**Background**

Glaziers, tilers, sign fitters and home users carry smooth, airtight panels that give the hand no edge to hold. They need a suction lifter: a removable carrying handle for short carries by hand. It isn't lifting gear for cranes. We make low-priced moulded hand tools, and expect to sell 100,000 of these a year.

**Goals**

- Carry a 25 kg panel with the pull square to its face, and 12 kg with the pull along it.
- No piece yields at 1.5 times either load.
- One hand sets the lifter with a single movement and frees it with another. Setting takes no more than 90 N at the grip.
- It holds for ten minutes on clean, dry glass.
- The grip takes four bare fingers: an opening at least 70 mm wide and 20 mm deep.
- It lasts 5,000 settings and survives a 1 m drop onto concrete.

**Constraints**

- The smallest tile is 150 mm square, so the lifter stays within 140 x 140 mm seen from above, set or free. It is at most 110 mm high, to fit a tool-box tray.
- Mass is at most 300 g.
- It is used indoors and on building sites, at 0 to 40 °C, on clean and dry panels. It needs no power supply.
- It is a cheap product. Cost comes before looks, but not before a safe hold.
- Our moulds have two halves and at most one further moving core.
- Final assembly is done by one person at a bench with hand tools.

**Design reasoning**

**How much vacuum, and from where**

A 25 kg panel pulls with 245 N. People jerk what they carry, so I size for 300 N. Along the panel, 12 kg is 118 N, and I size for 150 N. A sealed circle 107 mm across has 90 cm², so 300 N needs 33 kPa below the atmosphere. That is modest, and one cup can do it. Two cups of the same total area would each seal 76 mm. With the same 8.5 mm of rim and lip all round, they stand 186 mm long side by side, and the limit is 140 mm.

A hand pump would reach the vacuum, but it needs several strokes, a valve and more seals. The brief wants one movement. So I press a flat rubber pad to the panel with a stiff ring and pull up its middle. The air left beneath expands into the new room.

A steel plate 56 mm across, buried in the pad, does the lifting. Between its edge and the ring lie 25.5 mm of free rubber, which bends into a cone. An 80 mm plate would leave only 13.5 mm and make the cone nearly twice as steep. Raising the plate 4.4 mm opens π x 4.4/3 x (53.5² + 53.5 x 28 + 28²), or 24 cm³. If 4.5 cm³ of air stays under the pad, half a millimetre all over, its pressure falls to 4.5/28.5 of the atmosphere: about 85 kPa of vacuum.

That sets the force in the mechanism. On a circle midway between plate and ring, 81.5 mm across, 85 kPa gives 443 N. The return spring adds 26 N and the bent rubber some more. I take 532 N.

**A lever that is half of the grip**

A screw could raise the stem, but 4.4 mm on an M8 thread is three and a half turns. A cam lever does it in one swing. A separate lever beside the handle could be knocked open during the carry unless it had a latch. I make the lever a closed D that swings up against a fixed arch of the same outline, so the two form one grip and the carrying hand keeps it shut.

Two cheeks on the lever straddle the stem and turn with a 4 mm cross pin. Lying, their flanks rest on a washer with the pin 8.5 mm above it. Shut, the pin stands 12.9 mm above it. On the way it passes a peak of 13.15 mm, where the heels are right under the pin. The last 13 degrees of the 70 degree swing lie past that point, so the stem's pull turns the lever toward the handle.

Why not a 90 degree swing? The lever's back is 11 mm behind the pin, and the pin rests 35 mm above the panel. Flat down, that back would lie at 24 mm, inside a dish whose top is at 25 mm. At 70 degrees there is room for fingers under it. The middle of the grip travels about 65 mm for 4.4 mm of lift, a ratio of 15.

The heels are the hard spot. Each carries 266 N. In ABS and no wider than the cheeks, they would have 5.9 mm of width. With a 3 mm radius on steel, the contact pressure would be √(45 x 2600 / (π x 3)), about 110 MPa. ABS starts to yield under a line contact at about 1.8 x 40 = 72 MPa, so they would dent. Hence the lever is acetal, which yields at about 65 MPa and slides better dry, and its heels are 9 mm wide. That makes √(30 x 3200 / (π x 3)), about 100 MPa, against 1.8 x 65 = 117. A 1 mm radius would give about 175 MPa, so the heels have the full 3 mm, grease, and a steel washer 34 mm across, which bears their whole width through the swing. They widen only below the pin, which needs the room beside the cheeks to go in.

The stem is 8 mm square and slides in a square guide, which keeps the lever in line with the fixed half. At its eye, 3.9 x 8 mm of steel carries 532 N at 17 MPa.

**The fixed arch, pulled sideways**

With the panel upright, the load bends the fixed arch about its feet; the lever can only lean on it. The arch is 9.5 mm thick. Gussets behind the legs deepen their roots to about 15.6 mm at the dish, and they also stop the open lever 3 degrees below its rest. A 2 mm cove joins the front.

The same pull tries to tip the ring off the pad. The spring pushes the housing up with 25 N, so 507 N of the stem's 532 N reach the ring. A ring 111 mm across then starts to unload at one edge at 507 x 55.5/2, or 14.1 N m. The grip is 85 mm above the ring, so this happens at about 165 N, above both the panel's 118 N and my 150 N. With ring and pad 6 mm smaller in diameter, the lifter would set with about 6% less force, but the ring would unload at about 146 N, just short of my 150 N.

**Pieces and how they are made**

Housing and lever are injection moulded, and 100,000 a year pays for the moulds. The housing is ABS, which is tough and stiff enough for all but the lever's heels; the lever is acetal. Together they hold about 105 cm³. Cast in aluminium, even with two thirds of the section, they would weigh 190 g; the rubber and steel add 160 g and break the mass limit.

The housing's mould parts in the plane of the handle, and its one slide draws down out of the dish with the square guide. Walls are about 3 mm. Twelve ribs, 2 mm at the root, lead the cam's thrust toward the skirt. The washer's seat is a single plane with 0.6 degrees of draft, and the lever's flanks are cut to match. The lever's mould opens square to the mating face, and one side pin forms the cross bore. Pockets core both halves of the grip against sink. Two pegs on the fixed half enter sockets in the lever to line them up.

The pad is natural rubber, compression moulded round the riveted plate and stem. Its working face is unbroken, so the stem offers no leak path to the vacuum. It stands 5.5 mm beyond the housing's rim, which gives a finger an edge to peel.

Plate and washer are blanked from strip, in S235 and S355. The stem is cold headed in C10C, which is soft enough to rivet, then cross drilled. All three are zinc plated against damp sites.

The return spring has 1.4 mm wire, 19 mm outside diameter and three active coils, about 2.3 N/mm. From 23 mm free it sits at 16.5 mm, so it pushes with 15 N at rest and 26 N at the peak. It keeps the cheeks on the washer. The cross pin is bought: a grooved pin, ISO 8745, 4 x 20 mm.

**Closed by one pin**

The stem is riveted into the plate and the pad moulded round them. At the bench the spring drops over the stem, then the housing, then the washer. Silicone grease goes on the washer, the stem's flats, the heels and the eye. The lever is laid on, open. With the housing held down, the pin's plain half slides in by hand between cheek and leg, where there are 22 mm for its 20 mm. Pliers press its ridges into the near cheek until it meets the floor of the blind bore in the far one. That pin holds everything together.

**Check against the brief**

- 25 kg square to the panel: met by calculation, at 27 kPa of the expected 85. The ring keeps 507 - 245 = 262 N on the pad.
- 12 kg along the panel: the ring stays pressed all round up to about 165 N, against 118 N. The rubber's friction is to be tested.
- No yield at 1.5 times the load: to be tested. For the fixed arch I estimate 26 MPa and 4.8 mm of bending at 150 N, with yield near 230 N; the brief asks for 177 N. For the lever alone I estimate 26 MPa at 300 N, so 32 MPa at 368 N, against 65 for acetal. The heels carry the vacuum's pull, which the panel's weight hardly changes, at about 100 MPa of contact pressure against 117.
- One hand, one movement each way: to be tested. To set it, one hand must press the housing down and pull the lever up in the same move. To free it, one swing is enough unless the pad clings and its edge has to be peeled.
- Setting force of 90 N: to be tested, greased and dry. I estimate 76 to 82 N greased, but 106 N dry with heels of ABS, which misses. Acetal slides better dry, but I have no figure that brings it under 90 N. The lifter depends on its grease, so the lever has to be measured without it. If it then takes more than 90 N, the washer needs a coating that slides dry.
- Ten minutes on glass: to be tested.
- Finger opening: met. It is 29 mm deep in the middle and 23 mm at the ends of a 70 mm width, against 20 mm.
- 5,000 settings: to be tested, with the heels as the likely wear points, and the snap hook too once it is in the model.
- 1 m drop: to be tested.
- 0 to 40 °C: to be tested, with the heels at the warm end. Their limit of 117 MPa is for room temperature and has to be worked out again for 40 °C.
- No power supply: met.
- Size: met, at 124 x 124 mm of 140 x 140, set or with the lever lying, and 100 mm high of 110.
- Mass: about 280 g as drawn: 84 rubber, 76 steel, 78 ABS, 42 acetal. That leaves only 20 g, so it has to be weighed.
- Moulds and hand assembly: met, with one moving core each in the moulds of housing and lever, and only pliers at the bench.
- Cost: not costed.

There is no latch, so a lever that nobody holds can be knocked open. A hand on the fixed half alone would then drop the panel, so the safe hold that the brief puts before cost is missed. A springy hook, formed by the mould halves alone, must snap the lever to the fixed half. Its shape and its force are still to be worked out, so that it resists knocks but yields to one hand. The pegs are too short and thick to flex.

Two weak spots remain. Sideways bending of the arch also pushes the lever back, by an estimated 5 of its 13 degrees at 150 N. Creep over ten minutes adds to that. It has to be worked out for 40 °C, and the legs made thicker if the lever comes near its centre. The ribs may show as faint sink marks on the dish.

The model below still lacks this, and it holds up the release:
- snap hook between the halves of the grip

design.py (build123d, millimetres) builds the pieces and their assembly, and ends with product, the parts list, where each made piece names the folder of its shop programs. Its other words: bodies: what moves as one, the first standing still; joins: how the copies of a body hold; joints: a tree, each at 0 in the pose drawn; holds_by: the pair that keeps a setting, or hand, or load; stops: copies that meet at the end of a range; followers: pushed along until they touch; springs: their two ends; order: each copy with the way it comes from, and how far; show: about six seconds of the product at work; stands: false if it is held, hung or bolted down; mounted: what a wall, door or bench holds; set: formed after fitting; flexes: a piece that bends as the hinge; in_place: wound, tied or threaded where it sits; carries: the load of its use; yearly: how many are made in a year; spec: the ratings, loads, sizes and flows of such a product.

FILE: design.py
"""Single-cup suction lifter: a cam lever lifts the middle of a rubber pad against the rim of the housing."""
from math import atan2, cos, degrees, radians, sin, sqrt, tan

from build123d import *


DRAFT, EDGE_R, ROOT_R = 1, 1, 0.5
MARK_D, MARK_DEPTH = 4, 0.2  # ejector marks
FAR = 100  # cuts right through

# Pad
PAD_D, PAD_T, PAD_EDGE = 124, 7, 4
PANEL_W, PANEL_DEPTH, PANEL_AT, PANEL_SPAN = 3.5, 0.3, -131, 30  # blank label panel on the bevel
WELL_D = 22  # bares the plate as the spring's seat
LOCATORS, LOCATOR_D, LOCATOR_R = 6, 5, 23  # left by the mould's pins

# Plate
PLATE_D, PLATE_T, PLATE_Z = 56, 2.5, 3  # buried in the pad
KEY_D, KEY_R = 6, 19  # holes that the rubber keys through
PLATE_TOP = PLATE_Z + PLATE_T

# Dish of the housing
WALL = 3
RIM_D, SKIRT_D, SKIRT_Z = 113, 112.5, 14
TOP_D, TOP_Z = 91, 25
TOP_DRAFT = 0.6  # the flat top falls away from the parting line
BOSS_D, BOSS_Z = 15, 12.5  # guides the stem and the spring
RIBS, RIB_T, RIB_Z = 12, 2, 13.5  # carry the cam's thrust to the skirt
RINGS = (64, 2), (22, 3.5)  # bore and wall: one under the handle's feet, one round the spring
CEILING = TOP_Z - WALL
TOP_SLOPES = [Plane(Location((0, 0, TOP_Z), (0, way * TOP_DRAFT, 0))) for way in (-1, 1)]
SEAT = TOP_SLOPES[1]  # the washer's seat is one plane, drafted one way only

# Washer, stem and pin
WASHER_D, WASHER_T = 34, 1.5
STEM, STEM_CORNERS, STEM_PLAY = 8, 10.8, 0.4  # across flats, across corners
GUIDE = STEM + STEM_PLAY + 0.1  # the wide end of the housing's square guide
STEM_OVER_PIN, TIP_D, TIP_H = 5, 7, 2.5
TAIL_D, TAIL_PLAY, RIVET_D, RIVET_H = 6, 0.2, 9, 1.2  # riveted under the plate
TAIL_L = PLATE_T + RIVET_H * (RIVET_D / TAIL_D) ** 2  # before riveting
PIN_D, PIN_L, RIDGE_D = 4, 20, 4.2  # ISO 8745 grooved pin: three ridges rise along its outer half and bite into the near cheek
PIN_END, EYE_D = 8.3, 4.1  # the floor of its bore in the far cheek; it turns in the stem's eye

# Cams: the pin stands CAM_LOW over the washer when open, CAM_HIGH when shut
CAM_LOW, CAM_HIGH, SWING = 8.5, 13, 70
HEEL_R = 3  # spreads the stem's pull as the heels slide over the washer
HEEL_W, HEEL_H, HEEL_T = 9.2, 6, 5.9  # wider than the cheeks, but only this high and this far in front of the flanks, clear of the pin's way in
FLANK = SWING - TOP_DRAFT
CHEEK_T, CHEEK_GAP, CHEEK_FRONT, CHEEK_MARK = 6, 8.6, -7, -9
CHEEK_KNEE, CHEEK_TAPER = 2.5, 9  # below this height the cheeks' fronts fall back by this angle
FORK = CHEEK_GAP / 2 + CHEEK_T
SLOT_TOP, SLOT_R = 7, 0.8
PIN_Z = TOP_Z + WASHER_T + CAM_LOW
SHUT_Z = TOP_Z + WASHER_T + CAM_HIGH
STROKE = CAM_HIGH - CAM_LOW + 0.2  # as the heels pass under the pin
STEM_TOP = PIN_Z + STEM_OVER_PIN

# Arch of both handle halves, as (y, height over the pin of the shut lever)
CORNER, CORNER_R, CROWN_R, LEAN, BAND = (38, 31), 22, 125, 20, 15
MATING_X, HANDLE_T, LEVER_T = 2.5, 9.5, 8.5  # the halves meet at MATING_X
TOE_Y, TOE_H, TOE_R, COVE_R = 23, 5.5, 5, 2
POCKET_W, POCKET_DEPTH, POCKET_FOOT = 7.5, 4.5, 18.5
FLOOR = 2.7  # of the sockets and of the fixed handle's channel
POCKET_END = 26
HANDLE_FOOT = TOP_Z - SHUT_Z
CROWN_WALL, LEG_WALL, LEG_WAIST = 3.5, 6.2, 16  # beside the fixed handle's channel; LEG_WALL up to this height
GUSSET_INSET, GUSSET_GAP, GUSSET_R = 1.2, 0.3, 15  # from the leg's edges, from the open lever's bar, blend into the leg
SINK = 3  # degrees from the lever's rest to its stop on the gussets
TOE_HOLE_D, TOE_HOLE_Y, TOE_HOLE_Z = 3, 29.5, 27  # cores each toe from below
PEG_Y, PEG_D, PEG_L, SOCKET_D = 35, 5, 3, 5.6
PEG_BRIDGE, CHANNEL_R = 5.2, 1.2  # across the channel under each peg; the channel's corners
PEG_DROP = 0.2  # below the sockets, since the vacuum draws the dish and the lever down
BAR_LOW, BAR_HIGH, BAR_R = 5, 16.5, 4
RAMP_Y = 36  # where the bar's ramps end, clear of the fixed legs
BAR_POCKET_Z, BAR_POCKETS = 11, ((2, 15, 5.5, 4), (17.5, 26, 5.5, 4.5), (28, 51.5, 8, 6.3))  # from y, to y, width and floor
LEVER_PARTING = MATING_X + LEVER_T / 2
CROWN_Z = CORNER[1] - sqrt((CROWN_R - CORNER_R) ** 2 - CORNER[0] ** 2)  # centre of the crown's arc

# Return spring
SPRING_D, SPRING_WIRE, SPRING_COILS, SPRING_FREE = 19, 1.4, 3, 23
SPRING_L = CEILING - PLATE_TOP


def on_crown(y, inset=BAND / 2):
    """The point at y on the crown, inset from its outer edge."""
    return y, CROWN_Z + sqrt((CROWN_R - inset) ** 2 - y ** 2)


def on_leg(z, inset=BAND / 2):
    """The point at height z on a leg, inset from its outer edge."""
    return CORNER[0] + (CORNER_R - inset) / cos(radians(LEAN)) + (z - CORNER[1]) * tan(radians(LEAN)), z


def corner_ends(inset=BAND / 2):
    """Where the corner's arc meets the leg, and where it meets the crown."""
    return on_leg(CORNER[1] - (CORNER_R - inset) * sin(radians(LEAN)), inset), on_crown(CORNER[0] * (CROWN_R - inset) / (CROWN_R - CORNER_R), inset)


def flank_x(z):
    """The cam's flank, which lies on the washer when the lever is open."""
    return (CAM_LOW + z * cos(radians(FLANK))) / sin(radians(FLANK))


def arch(inset, *foot):
    """The arch's outline, closed through the points of its foot."""
    knee, shoulder = corner_ends(inset)
    with BuildSketch(mode=Mode.PRIVATE) as outline:
        with BuildLine():
            Polyline(*foot, knee)
            RadiusArc(knee, shoulder, inset - CORNER_R)
            mirror(about=Plane.YZ)
            RadiusArc(shoulder, (-shoulder[0], shoulder[1]), inset - CROWN_R)
            Line(foot[0], (-foot[0][0], foot[0][1]))
        make_face()
    return outline.sketch


def pockets():
    """Three round-ended pockets along the middle of the arch."""
    knee, shoulder = corner_ends()
    with BuildSketch(mode=Mode.PRIVATE) as outline:
        with BuildLine():
            Line(on_leg(POCKET_FOOT), knee)
            RadiusArc(knee, shoulder, BAND / 2 - CORNER_R)
            offset(amount=POCKET_W / 2)
        make_face()
        mirror(about=Plane.YZ)
        with BuildLine(mode=Mode.PRIVATE):
            crown = ThreePointArc(on_crown(-POCKET_END), on_crown(0), on_crown(POCKET_END))
        SlotArc(crown, POCKET_W)
    return outline.sketch


def tapered(outline, start, end, angle=DRAFT):
    """Slabs of that outline at x = start, narrowing by their draft toward x = end."""
    with BuildPart(mode=Mode.PRIVATE) as slab:
        with BuildSketch(Plane.YZ.offset(start)):
            add(outline)
        extrude(amount=abs(end - start), dir=(end - start, 0, 0))
    neutral = Plane((start, 0, 0), z_dir=(end - start, 0, 0))
    return [solid.draft(solid.faces().filter_by(Axis.X, reverse=True), neutral, angle) for solid in slab.solids()]


def gussets():
    """Behind each leg, sloped like the underside of the open lever's bar, which they stop."""
    root, outer, inner = HANDLE_FOOT - 1, GUSSET_INSET, BAND - GUSSET_INSET
    top = PIN_Z - SHUT_Z + (BAR_LOW - GUSSET_GAP - MATING_X * sin(radians(SWING))) / cos(radians(SWING))
    with BuildSketch(mode=Mode.PRIVATE) as outline:
        Polygon(on_leg(root, outer), on_leg(BAR_HIGH, outer), on_leg(BAR_HIGH, inner), on_leg(root, inner), align=None)
        mirror(about=Plane.YZ)
    with BuildPart(mode=Mode.PRIVATE) as wedges:
        add(tapered(outline.sketch, 0, HANDLE_T))
        with BuildSketch(Plane.XZ) as side:
            Polygon((0, root), (MATING_X + (top - root) / tan(radians(SWING)), root), (MATING_X, top), (MATING_X, BAR_HIGH), (0, BAR_HIGH), align=None)
            fillet(side.vertices().group_by(Axis.Y)[1], GUSSET_R)
        extrude(amount=FAR, both=True, mode=Mode.INTERSECT)
    return wedges.part


def fixed_handle():
    """The fixed half of the grip, part of the housing."""
    front, root, sill = MATING_X - HANDLE_T, HANDLE_FOOT - 2, HANDLE_FOOT + 0.2
    with BuildSketch(mode=Mode.PRIVATE) as outline:
        add(arch(0, on_leg(root, 0)))
        add(arch(BAND, (TOE_Y - 2.5, root), on_leg(HANDLE_FOOT + TOE_H, BAND)), mode=Mode.SUBTRACT)
        fillet(outline.vertices().group_by(Axis.Y)[1], TOE_R)
    # A channel cores it out from the mating face, narrows down the legs and runs out between the gussets
    with BuildSketch(mode=Mode.PRIVATE) as channel:
        add(arch(CROWN_WALL, on_leg(sill, LEG_WALL), on_leg(LEG_WAIST, LEG_WALL)))
        add(arch(BAND - CROWN_WALL, on_leg(sill, BAND - LEG_WALL), on_leg(LEG_WAIST, BAND - LEG_WALL)), mode=Mode.SUBTRACT)
        fillet(channel.vertices().filter_by(lambda v: sill + 1 < v.Y < CORNER[1]), TOE_R)
        fillet(channel.vertices().group_by(Axis.Y)[0], CHANNEL_R)
        with Locations(on_crown(-PEG_Y), on_crown(PEG_Y)):
            Rectangle(PEG_BRIDGE, BAND, mode=Mode.SUBTRACT)
        fillet(channel.vertices().filter_by(lambda v: abs(abs(v.X) - PEG_Y) < PEG_BRIDGE and v.Y > CORNER[1]), CHANNEL_R)
    with BuildPart(mode=Mode.PRIVATE) as handle:
        for face_x in (front - COVE_R - 0.5, MATING_X):
            add(tapered(outline.sketch, 0, face_x))
        # The front face, which runs into the dish in a cove
        with BuildSketch(Plane.XZ):
            with Locations((front, HANDLE_FOOT - 0.3)):
                RectangleRounded(BAND, FAR, COVE_R, align=(Align.MAX, Align.MIN))
        extrude(amount=FAR, both=True, mode=Mode.SUBTRACT)
        rims = handle.faces().filter_by(Axis.X).filter_by_position(Axis.X, front - 0.1, MATING_X + 0.1).edges()
        fillet(rims.filter_by(lambda e: e.bounding_box().max.Z > HANDLE_FOOT + COVE_R), EDGE_R)
        add(gussets())
        add(tapered(channel.sketch, HANDLE_T, front + FLOOR, DRAFT / 2), mode=Mode.SUBTRACT)
        fillet(handle.edges(Select.LAST).group_by(Axis.X)[0], EDGE_R)
        with BuildSketch(Plane.YZ.offset(MATING_X)):
            with Locations(on_crown(-PEG_Y), on_crown(PEG_Y)), Locations((0, -PEG_DROP)):
                Circle(PEG_D / 2)
        extrude(amount=PEG_L, taper=DRAFT)
        fillet(handle.edges(Select.LAST).group_by(Axis.X)[-1], EDGE_R / 2)
    return handle.part


def make_housing():
    rim, skirt, top, hub = RIM_D / 2, SKIRT_D / 2, TOP_D / 2, RINGS[-1][0] / 2 + 1
    underside = Plane((0, 0, CEILING), z_dir=(0, 0, -1))
    with BuildPart() as housing:
        with BuildSketch(Plane.XZ) as section:
            Polygon((0, CEILING), (top - 1, CEILING), (skirt - WALL, SKIRT_Z - 1), (rim - WALL, PAD_T), (rim, PAD_T), (skirt, SKIRT_Z), (top, TOP_Z), (0, TOP_Z), align=None)
            fillet(section.vertices().filter_by(lambda v: top - 2 < v.X < rim and v.Y < TOP_Z - 1), EDGE_R)
        revolve()
        for slope in TOP_SLOPES:
            split(bisect_by=slope, keep=Keep.BOTTOM)
        # The washer's seat
        with BuildSketch(SEAT):
            Circle(WASHER_D / 2)
        extrude(amount=-1)
        # Two rings and the guide boss
        for bore, thickness in RINGS:
            with BuildSketch(underside):
                Circle(bore / 2 + thickness)
            extrude(amount=CEILING - BOSS_Z, taper=DRAFT / 2)
            with BuildSketch(Plane.XY.offset(BOSS_Z)):
                Circle(bore / 2)
            extrude(amount=CEILING - BOSS_Z, taper=DRAFT / 2, mode=Mode.SUBTRACT)
        with BuildSketch(underside):
            Circle(BOSS_D / 2)
        extrude(amount=CEILING - BOSS_Z, taper=DRAFT)
        # Ribs from the ring to the shoulder
        with BuildPart(mode=Mode.PRIVATE) as rib:
            with BuildSketch(Plane.YZ):
                with Locations((0, RIB_Z)):
                    Trapezoid(RIB_T, CEILING + 1 - RIB_Z, 90 - DRAFT, rotation=180, align=(Align.CENTER, Align.MAX))
            extrude(amount=rim)
            with BuildSketch(Plane.XZ):
                Polygon((hub, RIB_Z), (skirt - WALL / 2, RIB_Z), (top - 1, CEILING + 1), (hub, CEILING + 1), align=None)
            extrude(amount=RIB_T, both=True, mode=Mode.INTERSECT)
        with PolarLocations(0, RIBS, 180 / RIBS):
            add(rib.part)
        fillet(housing.edges().filter_by_position(Axis.Z, CEILING - 0.01, CEILING + 0.01).filter_by(lambda e: (e @ 0.5).length < top - 3), ROOT_R)
        # Square guide: it keeps the lever in line with the handle
        with BuildSketch(Plane.XY.offset(BOSS_Z)):
            Rectangle(GUIDE, GUIDE)
        extrude(amount=TOP_Z + 1 - BOSS_Z, taper=DRAFT / 2, mode=Mode.SUBTRACT)
        with Locations((0, 0, SHUT_Z)):
            add(fixed_handle())
        with BuildSketch(Plane.XY.offset(CEILING)):
            with Locations((MATING_X - HANDLE_T / 2, 0)), GridLocations(0, 2 * TOE_HOLE_Y, 1, 2):
                Circle(TOE_HOLE_D / 2)
        extrude(amount=TOE_HOLE_Z - CEILING, taper=DRAFT, mode=Mode.SUBTRACT)
    return housing.part


def ahead_of_bar(shift=0):
    """The room before the lever's ramps and mating face, shifted into the lever."""
    with BuildPart(mode=Mode.PRIVATE) as room:
        with BuildSketch(Plane(origin=(shift, 0, 0))):
            Polygon((CHEEK_FRONT, FORK), (MATING_X, RAMP_Y), (MATING_X, FAR), (CHEEK_FRONT, FAR), align=None)
            mirror(about=Plane.XZ)
        extrude(amount=FAR, both=True)
    return room.part


def make_lever():
    """Built shut, about the pin's axis."""
    back = MATING_X + LEVER_T
    taper = Location((CHEEK_FRONT, 0, CHEEK_KNEE), (0, -90 - CHEEK_TAPER, 0))  # the cheeks' fronts
    with BuildSketch(mode=Mode.PRIVATE) as outline:
        add(arch(0, on_leg(BAR_LOW, 0)))
        add(arch(BAND, on_leg(BAR_HIGH, BAND)), mode=Mode.SUBTRACT)
        fillet(outline.vertices().group_by(Axis.Y)[1], BAR_R)
        fillet(outline.vertices().group_by(Axis.Y)[0], 2 * EDGE_R)
        with Locations((0, -CAM_HIGH)):
            Rectangle(2 * FORK, CAM_HIGH + BAR_LOW, align=(Align.CENTER, Align.MIN))
            Rectangle(CHEEK_GAP, CAM_HIGH + SLOT_TOP, align=(Align.CENTER, Align.MIN), mode=Mode.SUBTRACT)
        fillet(outline.vertices().filter_by(lambda v: abs(v.Y - SLOT_TOP) < 0.1 and abs(v.X) < FORK), SLOT_R)
    with BuildSketch(mode=Mode.PRIVATE) as soles:
        with Locations((0, -CAM_HIGH)), GridLocations(CHEEK_GAP + HEEL_W + 1, 0, 2, 1):
            Rectangle(HEEL_W - 1, HEEL_H, align=(Align.CENTER, Align.MIN))
    with BuildPart() as lever:
        for face_x in (CHEEK_FRONT, back):
            add(tapered(outline.sketch, LEVER_PARTING, face_x))
        # The mating face, and the ramps from it up to the cheeks
        add(ahead_of_bar(), mode=Mode.SUBTRACT)
        with Locations((MATING_X, 0, BAR_HIGH + 1)):
            Box(BAND, 2 * FAR, FAR, align=(Align.MAX, Align.CENTER, Align.MIN), mode=Mode.SUBTRACT)
        with Locations(taper):
            Box(FAR, FAR, BAND, align=(Align.CENTER, Align.CENTER, Align.MIN), mode=Mode.SUBTRACT)
        fillet(lever.faces().sort_by(Axis.X)[-1].edges(), EDGE_R)
        front = lever.faces().filter_by(lambda f: f.normal_at().X < -0.9).edges()
        fillet(front.filter_by(lambda e: sum(e.is_same(other) for other in front) == 1), EDGE_R / 2)
        # The heels' extra width, outside the cheeks
        with BuildPart(mode=Mode.PRIVATE) as heels:
            add(tapered(soles.sketch, LEVER_PARTING, CHEEK_FRONT))
            with BuildSketch(Plane.XZ):
                Polygon((flank_x(-BAND) - HEEL_T, -BAND), (BAND, -BAND), (BAND, BAND), (flank_x(BAND) - HEEL_T, BAND), align=None)
            extrude(amount=FAR, both=True, mode=Mode.INTERSECT)
        add(heels.part)
        # Cam flanks and heels
        with BuildSketch(Plane.XZ):
            Polygon((flank_x(-BAND), -BAND), (flank_x(BAND), -BAND), (flank_x(BAND), BAND), align=None)
        extrude(amount=FAR, both=True, mode=Mode.SUBTRACT)
        fillet(lever.edges().filter_by(Axis.Y).group_by(Axis.Z)[0], HEEL_R)
        # Pockets, with ejector marks on their floors and on the cheeks
        with BuildSketch(Plane.YZ.offset(MATING_X)):
            add(pockets())
        extrude(amount=POCKET_DEPTH, taper=DRAFT, mode=Mode.SUBTRACT)
        fillet(lever.edges(Select.LAST).group_by(Axis.X)[-1], EDGE_R)
        with BuildSketch(Plane.YZ.offset(MATING_X + POCKET_DEPTH)):
            with Locations(on_crown(POCKET_END - 2), on_crown(corner_ends()[1][0] + 1), on_leg(POCKET_FOOT + 1.5)):
                Circle(MARK_D / 2)
            mirror(about=Plane.YZ)
        extrude(amount=MARK_DEPTH, mode=Mode.SUBTRACT)
        with BuildSketch(Plane(taper)):
            with Locations((CHEEK_MARK - CHEEK_KNEE, 0)), GridLocations(0, CHEEK_GAP + CHEEK_T, 1, 2):
                Circle(MARK_D / 2)
        extrude(amount=MARK_DEPTH, dir=(1, 0, 0), mode=Mode.SUBTRACT)
        # Sockets for the pegs
        with BuildSketch(Plane.YZ.offset(MATING_X)):
            with Locations(on_crown(-PEG_Y), on_crown(PEG_Y)):
                Circle(SOCKET_D / 2)
        extrude(amount=LEVER_T - FLOOR, taper=DRAFT, mode=Mode.SUBTRACT)
        mating = lever.faces().filter_by(Axis.X).filter_by_position(Axis.X, MATING_X - 0.1, MATING_X + 0.1).sort_by(SortBy.AREA)[-1]
        fillet([edge for rim in mating.inner_wires() for edge in rim.edges()], ROOT_R)
        # Ribbed pockets core the bar out from behind; they are shallow at its ends, which the closing torque twists most
        for start, end, width, floor in BAR_POCKETS:
            with BuildPart(mode=Mode.PRIVATE) as pocket:
                with BuildSketch(Plane.YZ.offset(back)):
                    with Locations((0, BAR_POCKET_Z)), GridLocations(start + end, 0, 2, 1):
                        SlotOverall(end - start, width)
                extrude(amount=CHEEK_FRONT + floor - back, taper=DRAFT)
                add(ahead_of_bar(floor), mode=Mode.SUBTRACT)
                fillet(pocket.faces().filter_by(lambda f: f.normal_at().X < -0.9).edges(), EDGE_R)
            add(pocket.part, mode=Mode.SUBTRACT)
        # The pin's bore, blind in the far cheek
        with BuildSketch(Plane.XZ.offset(-PIN_END)):
            Circle(PIN_D / 2)
        extrude(amount=PIN_L, mode=Mode.SUBTRACT)
    return lever.part


def make_plate():
    with BuildPart() as plate:
        with BuildSketch(Plane.XY.offset(PLATE_Z)):
            Circle(PLATE_D / 2)
            Circle((TAIL_D + TAIL_PLAY) / 2, mode=Mode.SUBTRACT)
            with PolarLocations(KEY_R, LOCATORS, 180 / LOCATORS):
                Circle(KEY_D / 2, mode=Mode.SUBTRACT)
        extrude(amount=PLATE_T)
    return plate.part


def make_stem(riveted=True):
    """Square, with a coned tip; before riveting, the tail is longer by the volume of its head."""
    top, corner, tail = STEM_TOP, STEM_CORNERS / 2, TAIL_D / 2
    with BuildPart() as stem:
        with BuildSketch(Plane.XZ):
            Polygon((0, PLATE_TOP), (corner, PLATE_TOP), (corner, top - TIP_H), (TIP_D / 2, top), (0, top), align=None)
        revolve()
        Box(STEM, STEM, 2 * top, mode=Mode.INTERSECT)
        with BuildSketch(Plane.XY.offset(PLATE_TOP)):
            Circle(tail)
        extrude(amount=-PLATE_T if riveted else -TAIL_L)
        if riveted:
            with BuildSketch(Plane.XY.offset(PLATE_Z)):
                Circle(RIVET_D / 2)
            extrude(amount=-RIVET_H)
        with Locations(Plane.XZ), Locations((0, PIN_Z)):
            Hole(EYE_D / 2)
    return stem.part


def make_pad():
    with BuildPart() as pad:
        with BuildSketch(Plane.XZ) as section:
            Polygon((0, 0), (PAD_D / 2, 0), (PAD_D / 2, PAD_EDGE), (RIM_D / 2, PAD_T), (0, PAD_T), align=None)
            fillet(section.vertices().group_by(Axis.X)[-1].sort_by(Axis.Y)[-1], EDGE_R / 2)
        revolve()
        with BuildSketch(Plane.XZ.rotated((0, 0, PANEL_AT))):
            with Locations(((PAD_D + RIM_D) / 4, (PAD_T + PAD_EDGE) / 2)):
                Rectangle(PANEL_W, 2 * PANEL_DEPTH, rotation=-degrees(atan2(PAD_T - PAD_EDGE, (PAD_D - RIM_D) / 2)))
        revolve(revolution_arc=PANEL_SPAN, mode=Mode.SUBTRACT)
        with BuildSketch(Plane.XY.offset(PLATE_TOP)):
            Circle(WELL_D / 2)
            with PolarLocations(LOCATOR_R, LOCATORS):
                Circle(LOCATOR_D / 2)
        extrude(amount=PAD_T, mode=Mode.SUBTRACT)
        add(pad_insert(), mode=Mode.SUBTRACT)
    return pad.part


def pad_insert():
    """Plate and stem as riveted, with the play round the tail filled."""
    with BuildPart(mode=Mode.PRIVATE) as insert:
        add([make_plate(), make_stem()])
        with BuildSketch(Plane.XY.offset(PLATE_Z)):
            Circle(STEM / 2)
        extrude(amount=PLATE_T)
    return insert.part


def make_washer():
    with BuildPart() as washer:
        with BuildSketch():
            Circle(WASHER_D / 2)
            RectangleRounded(STEM + STEM_PLAY, STEM + STEM_PLAY, WASHER_T / 2, mode=Mode.SUBTRACT)
        extrude(amount=WASHER_T)
    return washer.part

def make_pin():
    crest = PIN_L - 0.6
    with BuildPart() as pin:
        Cylinder(PIN_D / 2, PIN_L, align=(Align.CENTER, Align.CENTER, Align.MIN))
        chamfer(pin.edges().filter_by(GeomType.CIRCLE), PIN_D / 10)
        for angle in (0, 120, 240):
            with BuildSketch(Plane.XZ.rotated((0, 0, angle))):
                Polygon((PIN_D / 4, PIN_L / 2), (PIN_D / 2, PIN_L / 2), (RIDGE_D / 2, crest), (PIN_D / 4, crest), align=None)
            revolve(revolution_arc=20)
    return pin.part


def make_spring():
    with BuildPart() as spring:
        with BuildSketch():
            Circle(SPRING_D / 2)
            Circle(SPRING_D / 2 - SPRING_WIRE, mode=Mode.SUBTRACT)
        extrude(amount=SPRING_L)
    return spring.part


if __name__ == "__main__":
    assembly = Compound(children=[
        Location() * make_housing(),  # Housing-1
        Location((0, 0, PIN_Z), (0, SWING, 0)) * make_lever(),  # Lever-1
        Location() * make_pad(),  # Pad-1
        Location() * make_plate(),  # Plate-1
        Location() * make_stem(),  # Stem-1
        SEAT.location * make_washer(),  # Washer-1
        Location((0, PIN_END, PIN_Z), (90, 0, 0)) * make_pin(),  # Cross pin-1
        Location((0, 0, PLATE_TOP)) * make_spring(),  # Spring-1
    ])

BLUE = "#5585d2 plastic"
PULL, SHEAR = 300, 150  # rated loads in newtons, square to the panel and along it
STEM_FORCE, HAND_FORCE = 532, 85  # newtons: about 85 kPa of vacuum on glass, the rubber and the spring
product = {
    "name": "Suction cup lifter",
    "yearly": 100000,

    "pieces": {
        "Housing": {"folder": "housing", "material": "ABS", "finish": BLUE},
        "Lever": {"folder": "lever", "material": "acetal POM", "finish": BLUE},
        "Pad": {"folder": "pad", "material": "rubber NR", "finish": "black rubber"},
        "Plate": {"folder": "plate", "material": "mild steel S235", "finish": "zinc steel"},
        "Stem": {"folder": "stem", "material": "cold-heading steel C10C", "finish": "zinc steel", "set": True},
        "Washer": {"folder": "washer", "material": "structural steel S355", "finish": "zinc steel"},
        "Spring": {"folder": "spring", "material": "spring steel", "finish": "zinc steel"},
        "Cross pin": {"bought": f"grooved pin ISO 8745 {PIN_D} x {PIN_L}, zinc plated", "material": "steel", "finish": "zinc steel"},
    },
    "bodies": {"housing": ["Housing-1", "Washer-1", "Pad-1"], "stem": ["Plate-1", "Stem-1"], "lever": ["Lever-1", "Cross pin-1"]},
    "joins": [["Stem-1", "Plate-1", "stake"], ["Pad-1", "Plate-1", "overmould"], ["Pad-1", "Stem-1", "overmould"], ["Cross pin-1", "Lever-1", "press"],
              ["Housing-1", "Pad-1", "rests"]],
    "joints": [
        # The pad's edge stays under the housing's rim; the plate lifts its middle, and the rubber between them bends into a cone
        {"name": "stroke", "type": "slide", "on": "housing", "moves": "stem", "at": [0, 0, TOP_Z], "axis": [0, 0, 1], "range": [0, STROKE], "flexes": "Pad-1"},
        # The hand presses the lever home, where its heels stand 13 degrees past centre; at 0 it rests on its flanks
        {"name": "lever", "type": "hinge", "on": "stem", "moves": "lever", "at": [0, 0, PIN_Z], "axis": [0, -1, 0], "range": [-SINK, SWING],
         "holds_by": ["Lever-1", "Washer-1"]},
    ],
    "followers": [{"joint": "stroke", "between": ["Lever-1", "Washer-1"], "toward": -1}],
    "stops": [{"joint": "lever", "at": end, "between": ["Lever-1", "Housing-1"]} for end in (-SINK, SWING)],
    "springs": [{"copy": "Spring-1", "from": ["stem", [0, 0, PLATE_TOP]], "to": ["housing", [0, 0, CEILING]]}],
    "order": [
        {"put": ["Plate-1"]},
        {"put": ["Stem-1"], "from": [0, 0, 1], "travel": 10},
        {"put": ["Pad-1"], "in_place": "poured"},  # pressed and vulcanised round the plate in its mould
        {"put": ["Spring-1"], "from": [0, 0, 1], "travel": 45},
        {"put": ["Housing-1"], "from": [0, 0, 1], "travel": 40},
        {"put": ["Washer-1"], "path": [[0, 0, 20], [-30, 0, 0]], "grease": "silicone grease on its top face and on the stem's flats"},
        {"put": ["Lever-1"], "from": [1, 0, 0], "travel": 80, "grease": "silicone grease on the heels and in the stem's eye"},
        # Fingers slide the pin's plain half through cheek and stem; pliers across both cheeks press its ridges in, down to the bore's floor
        {"put": ["Cross pin-1"], "path": [[0, -PIN_END - FORK - 0.5, 0], [-20, 0, 0]]},
    ],
    "show": [{"move": {"lever": SWING}, "seconds": 2}, {"move": {"lever": SWING}, "seconds": 1.5}, {"move": {"lever": 0}, "seconds": 2}],
    # The vacuum holds the pad to the panel, and a hand pulls the grip
    "stands": False, "mounted": ["Pad-1"],
    "carries": [{"on": ["Housing-1"], "newtons": PULL, "way": [0, 0, 1]}],
    "spec": {"size": [122, 124, 100], "grams": 280, "use": "held", "drop_mm": 1000,
             "work": [{"drive": "lever", "by": "hand", "out": "stroke", "travel": CAM_HIGH - CAM_LOW, "newtons": STEM_FORCE}],
             # Either half of the grip takes the whole pull; the fixed half alone takes the load along the panel
             "loads": [{"joint": "lever", "newtons": HAND_FORCE},
                       {"on": "Lever-1", "newtons": PULL, "way": [sin(radians(SWING)), 0, cos(radians(SWING))], "at": [45, 0, 44]},
                       {"on": "Housing-1", "newtons": PULL, "way": [0, 0, 1], "at": [-2, 0, 85]},
                       {"on": "Housing-1", "newtons": SHEAR, "way": [1, 0, 0], "at": [MATING_X - HANDLE_T, 0, 90]}]},
}
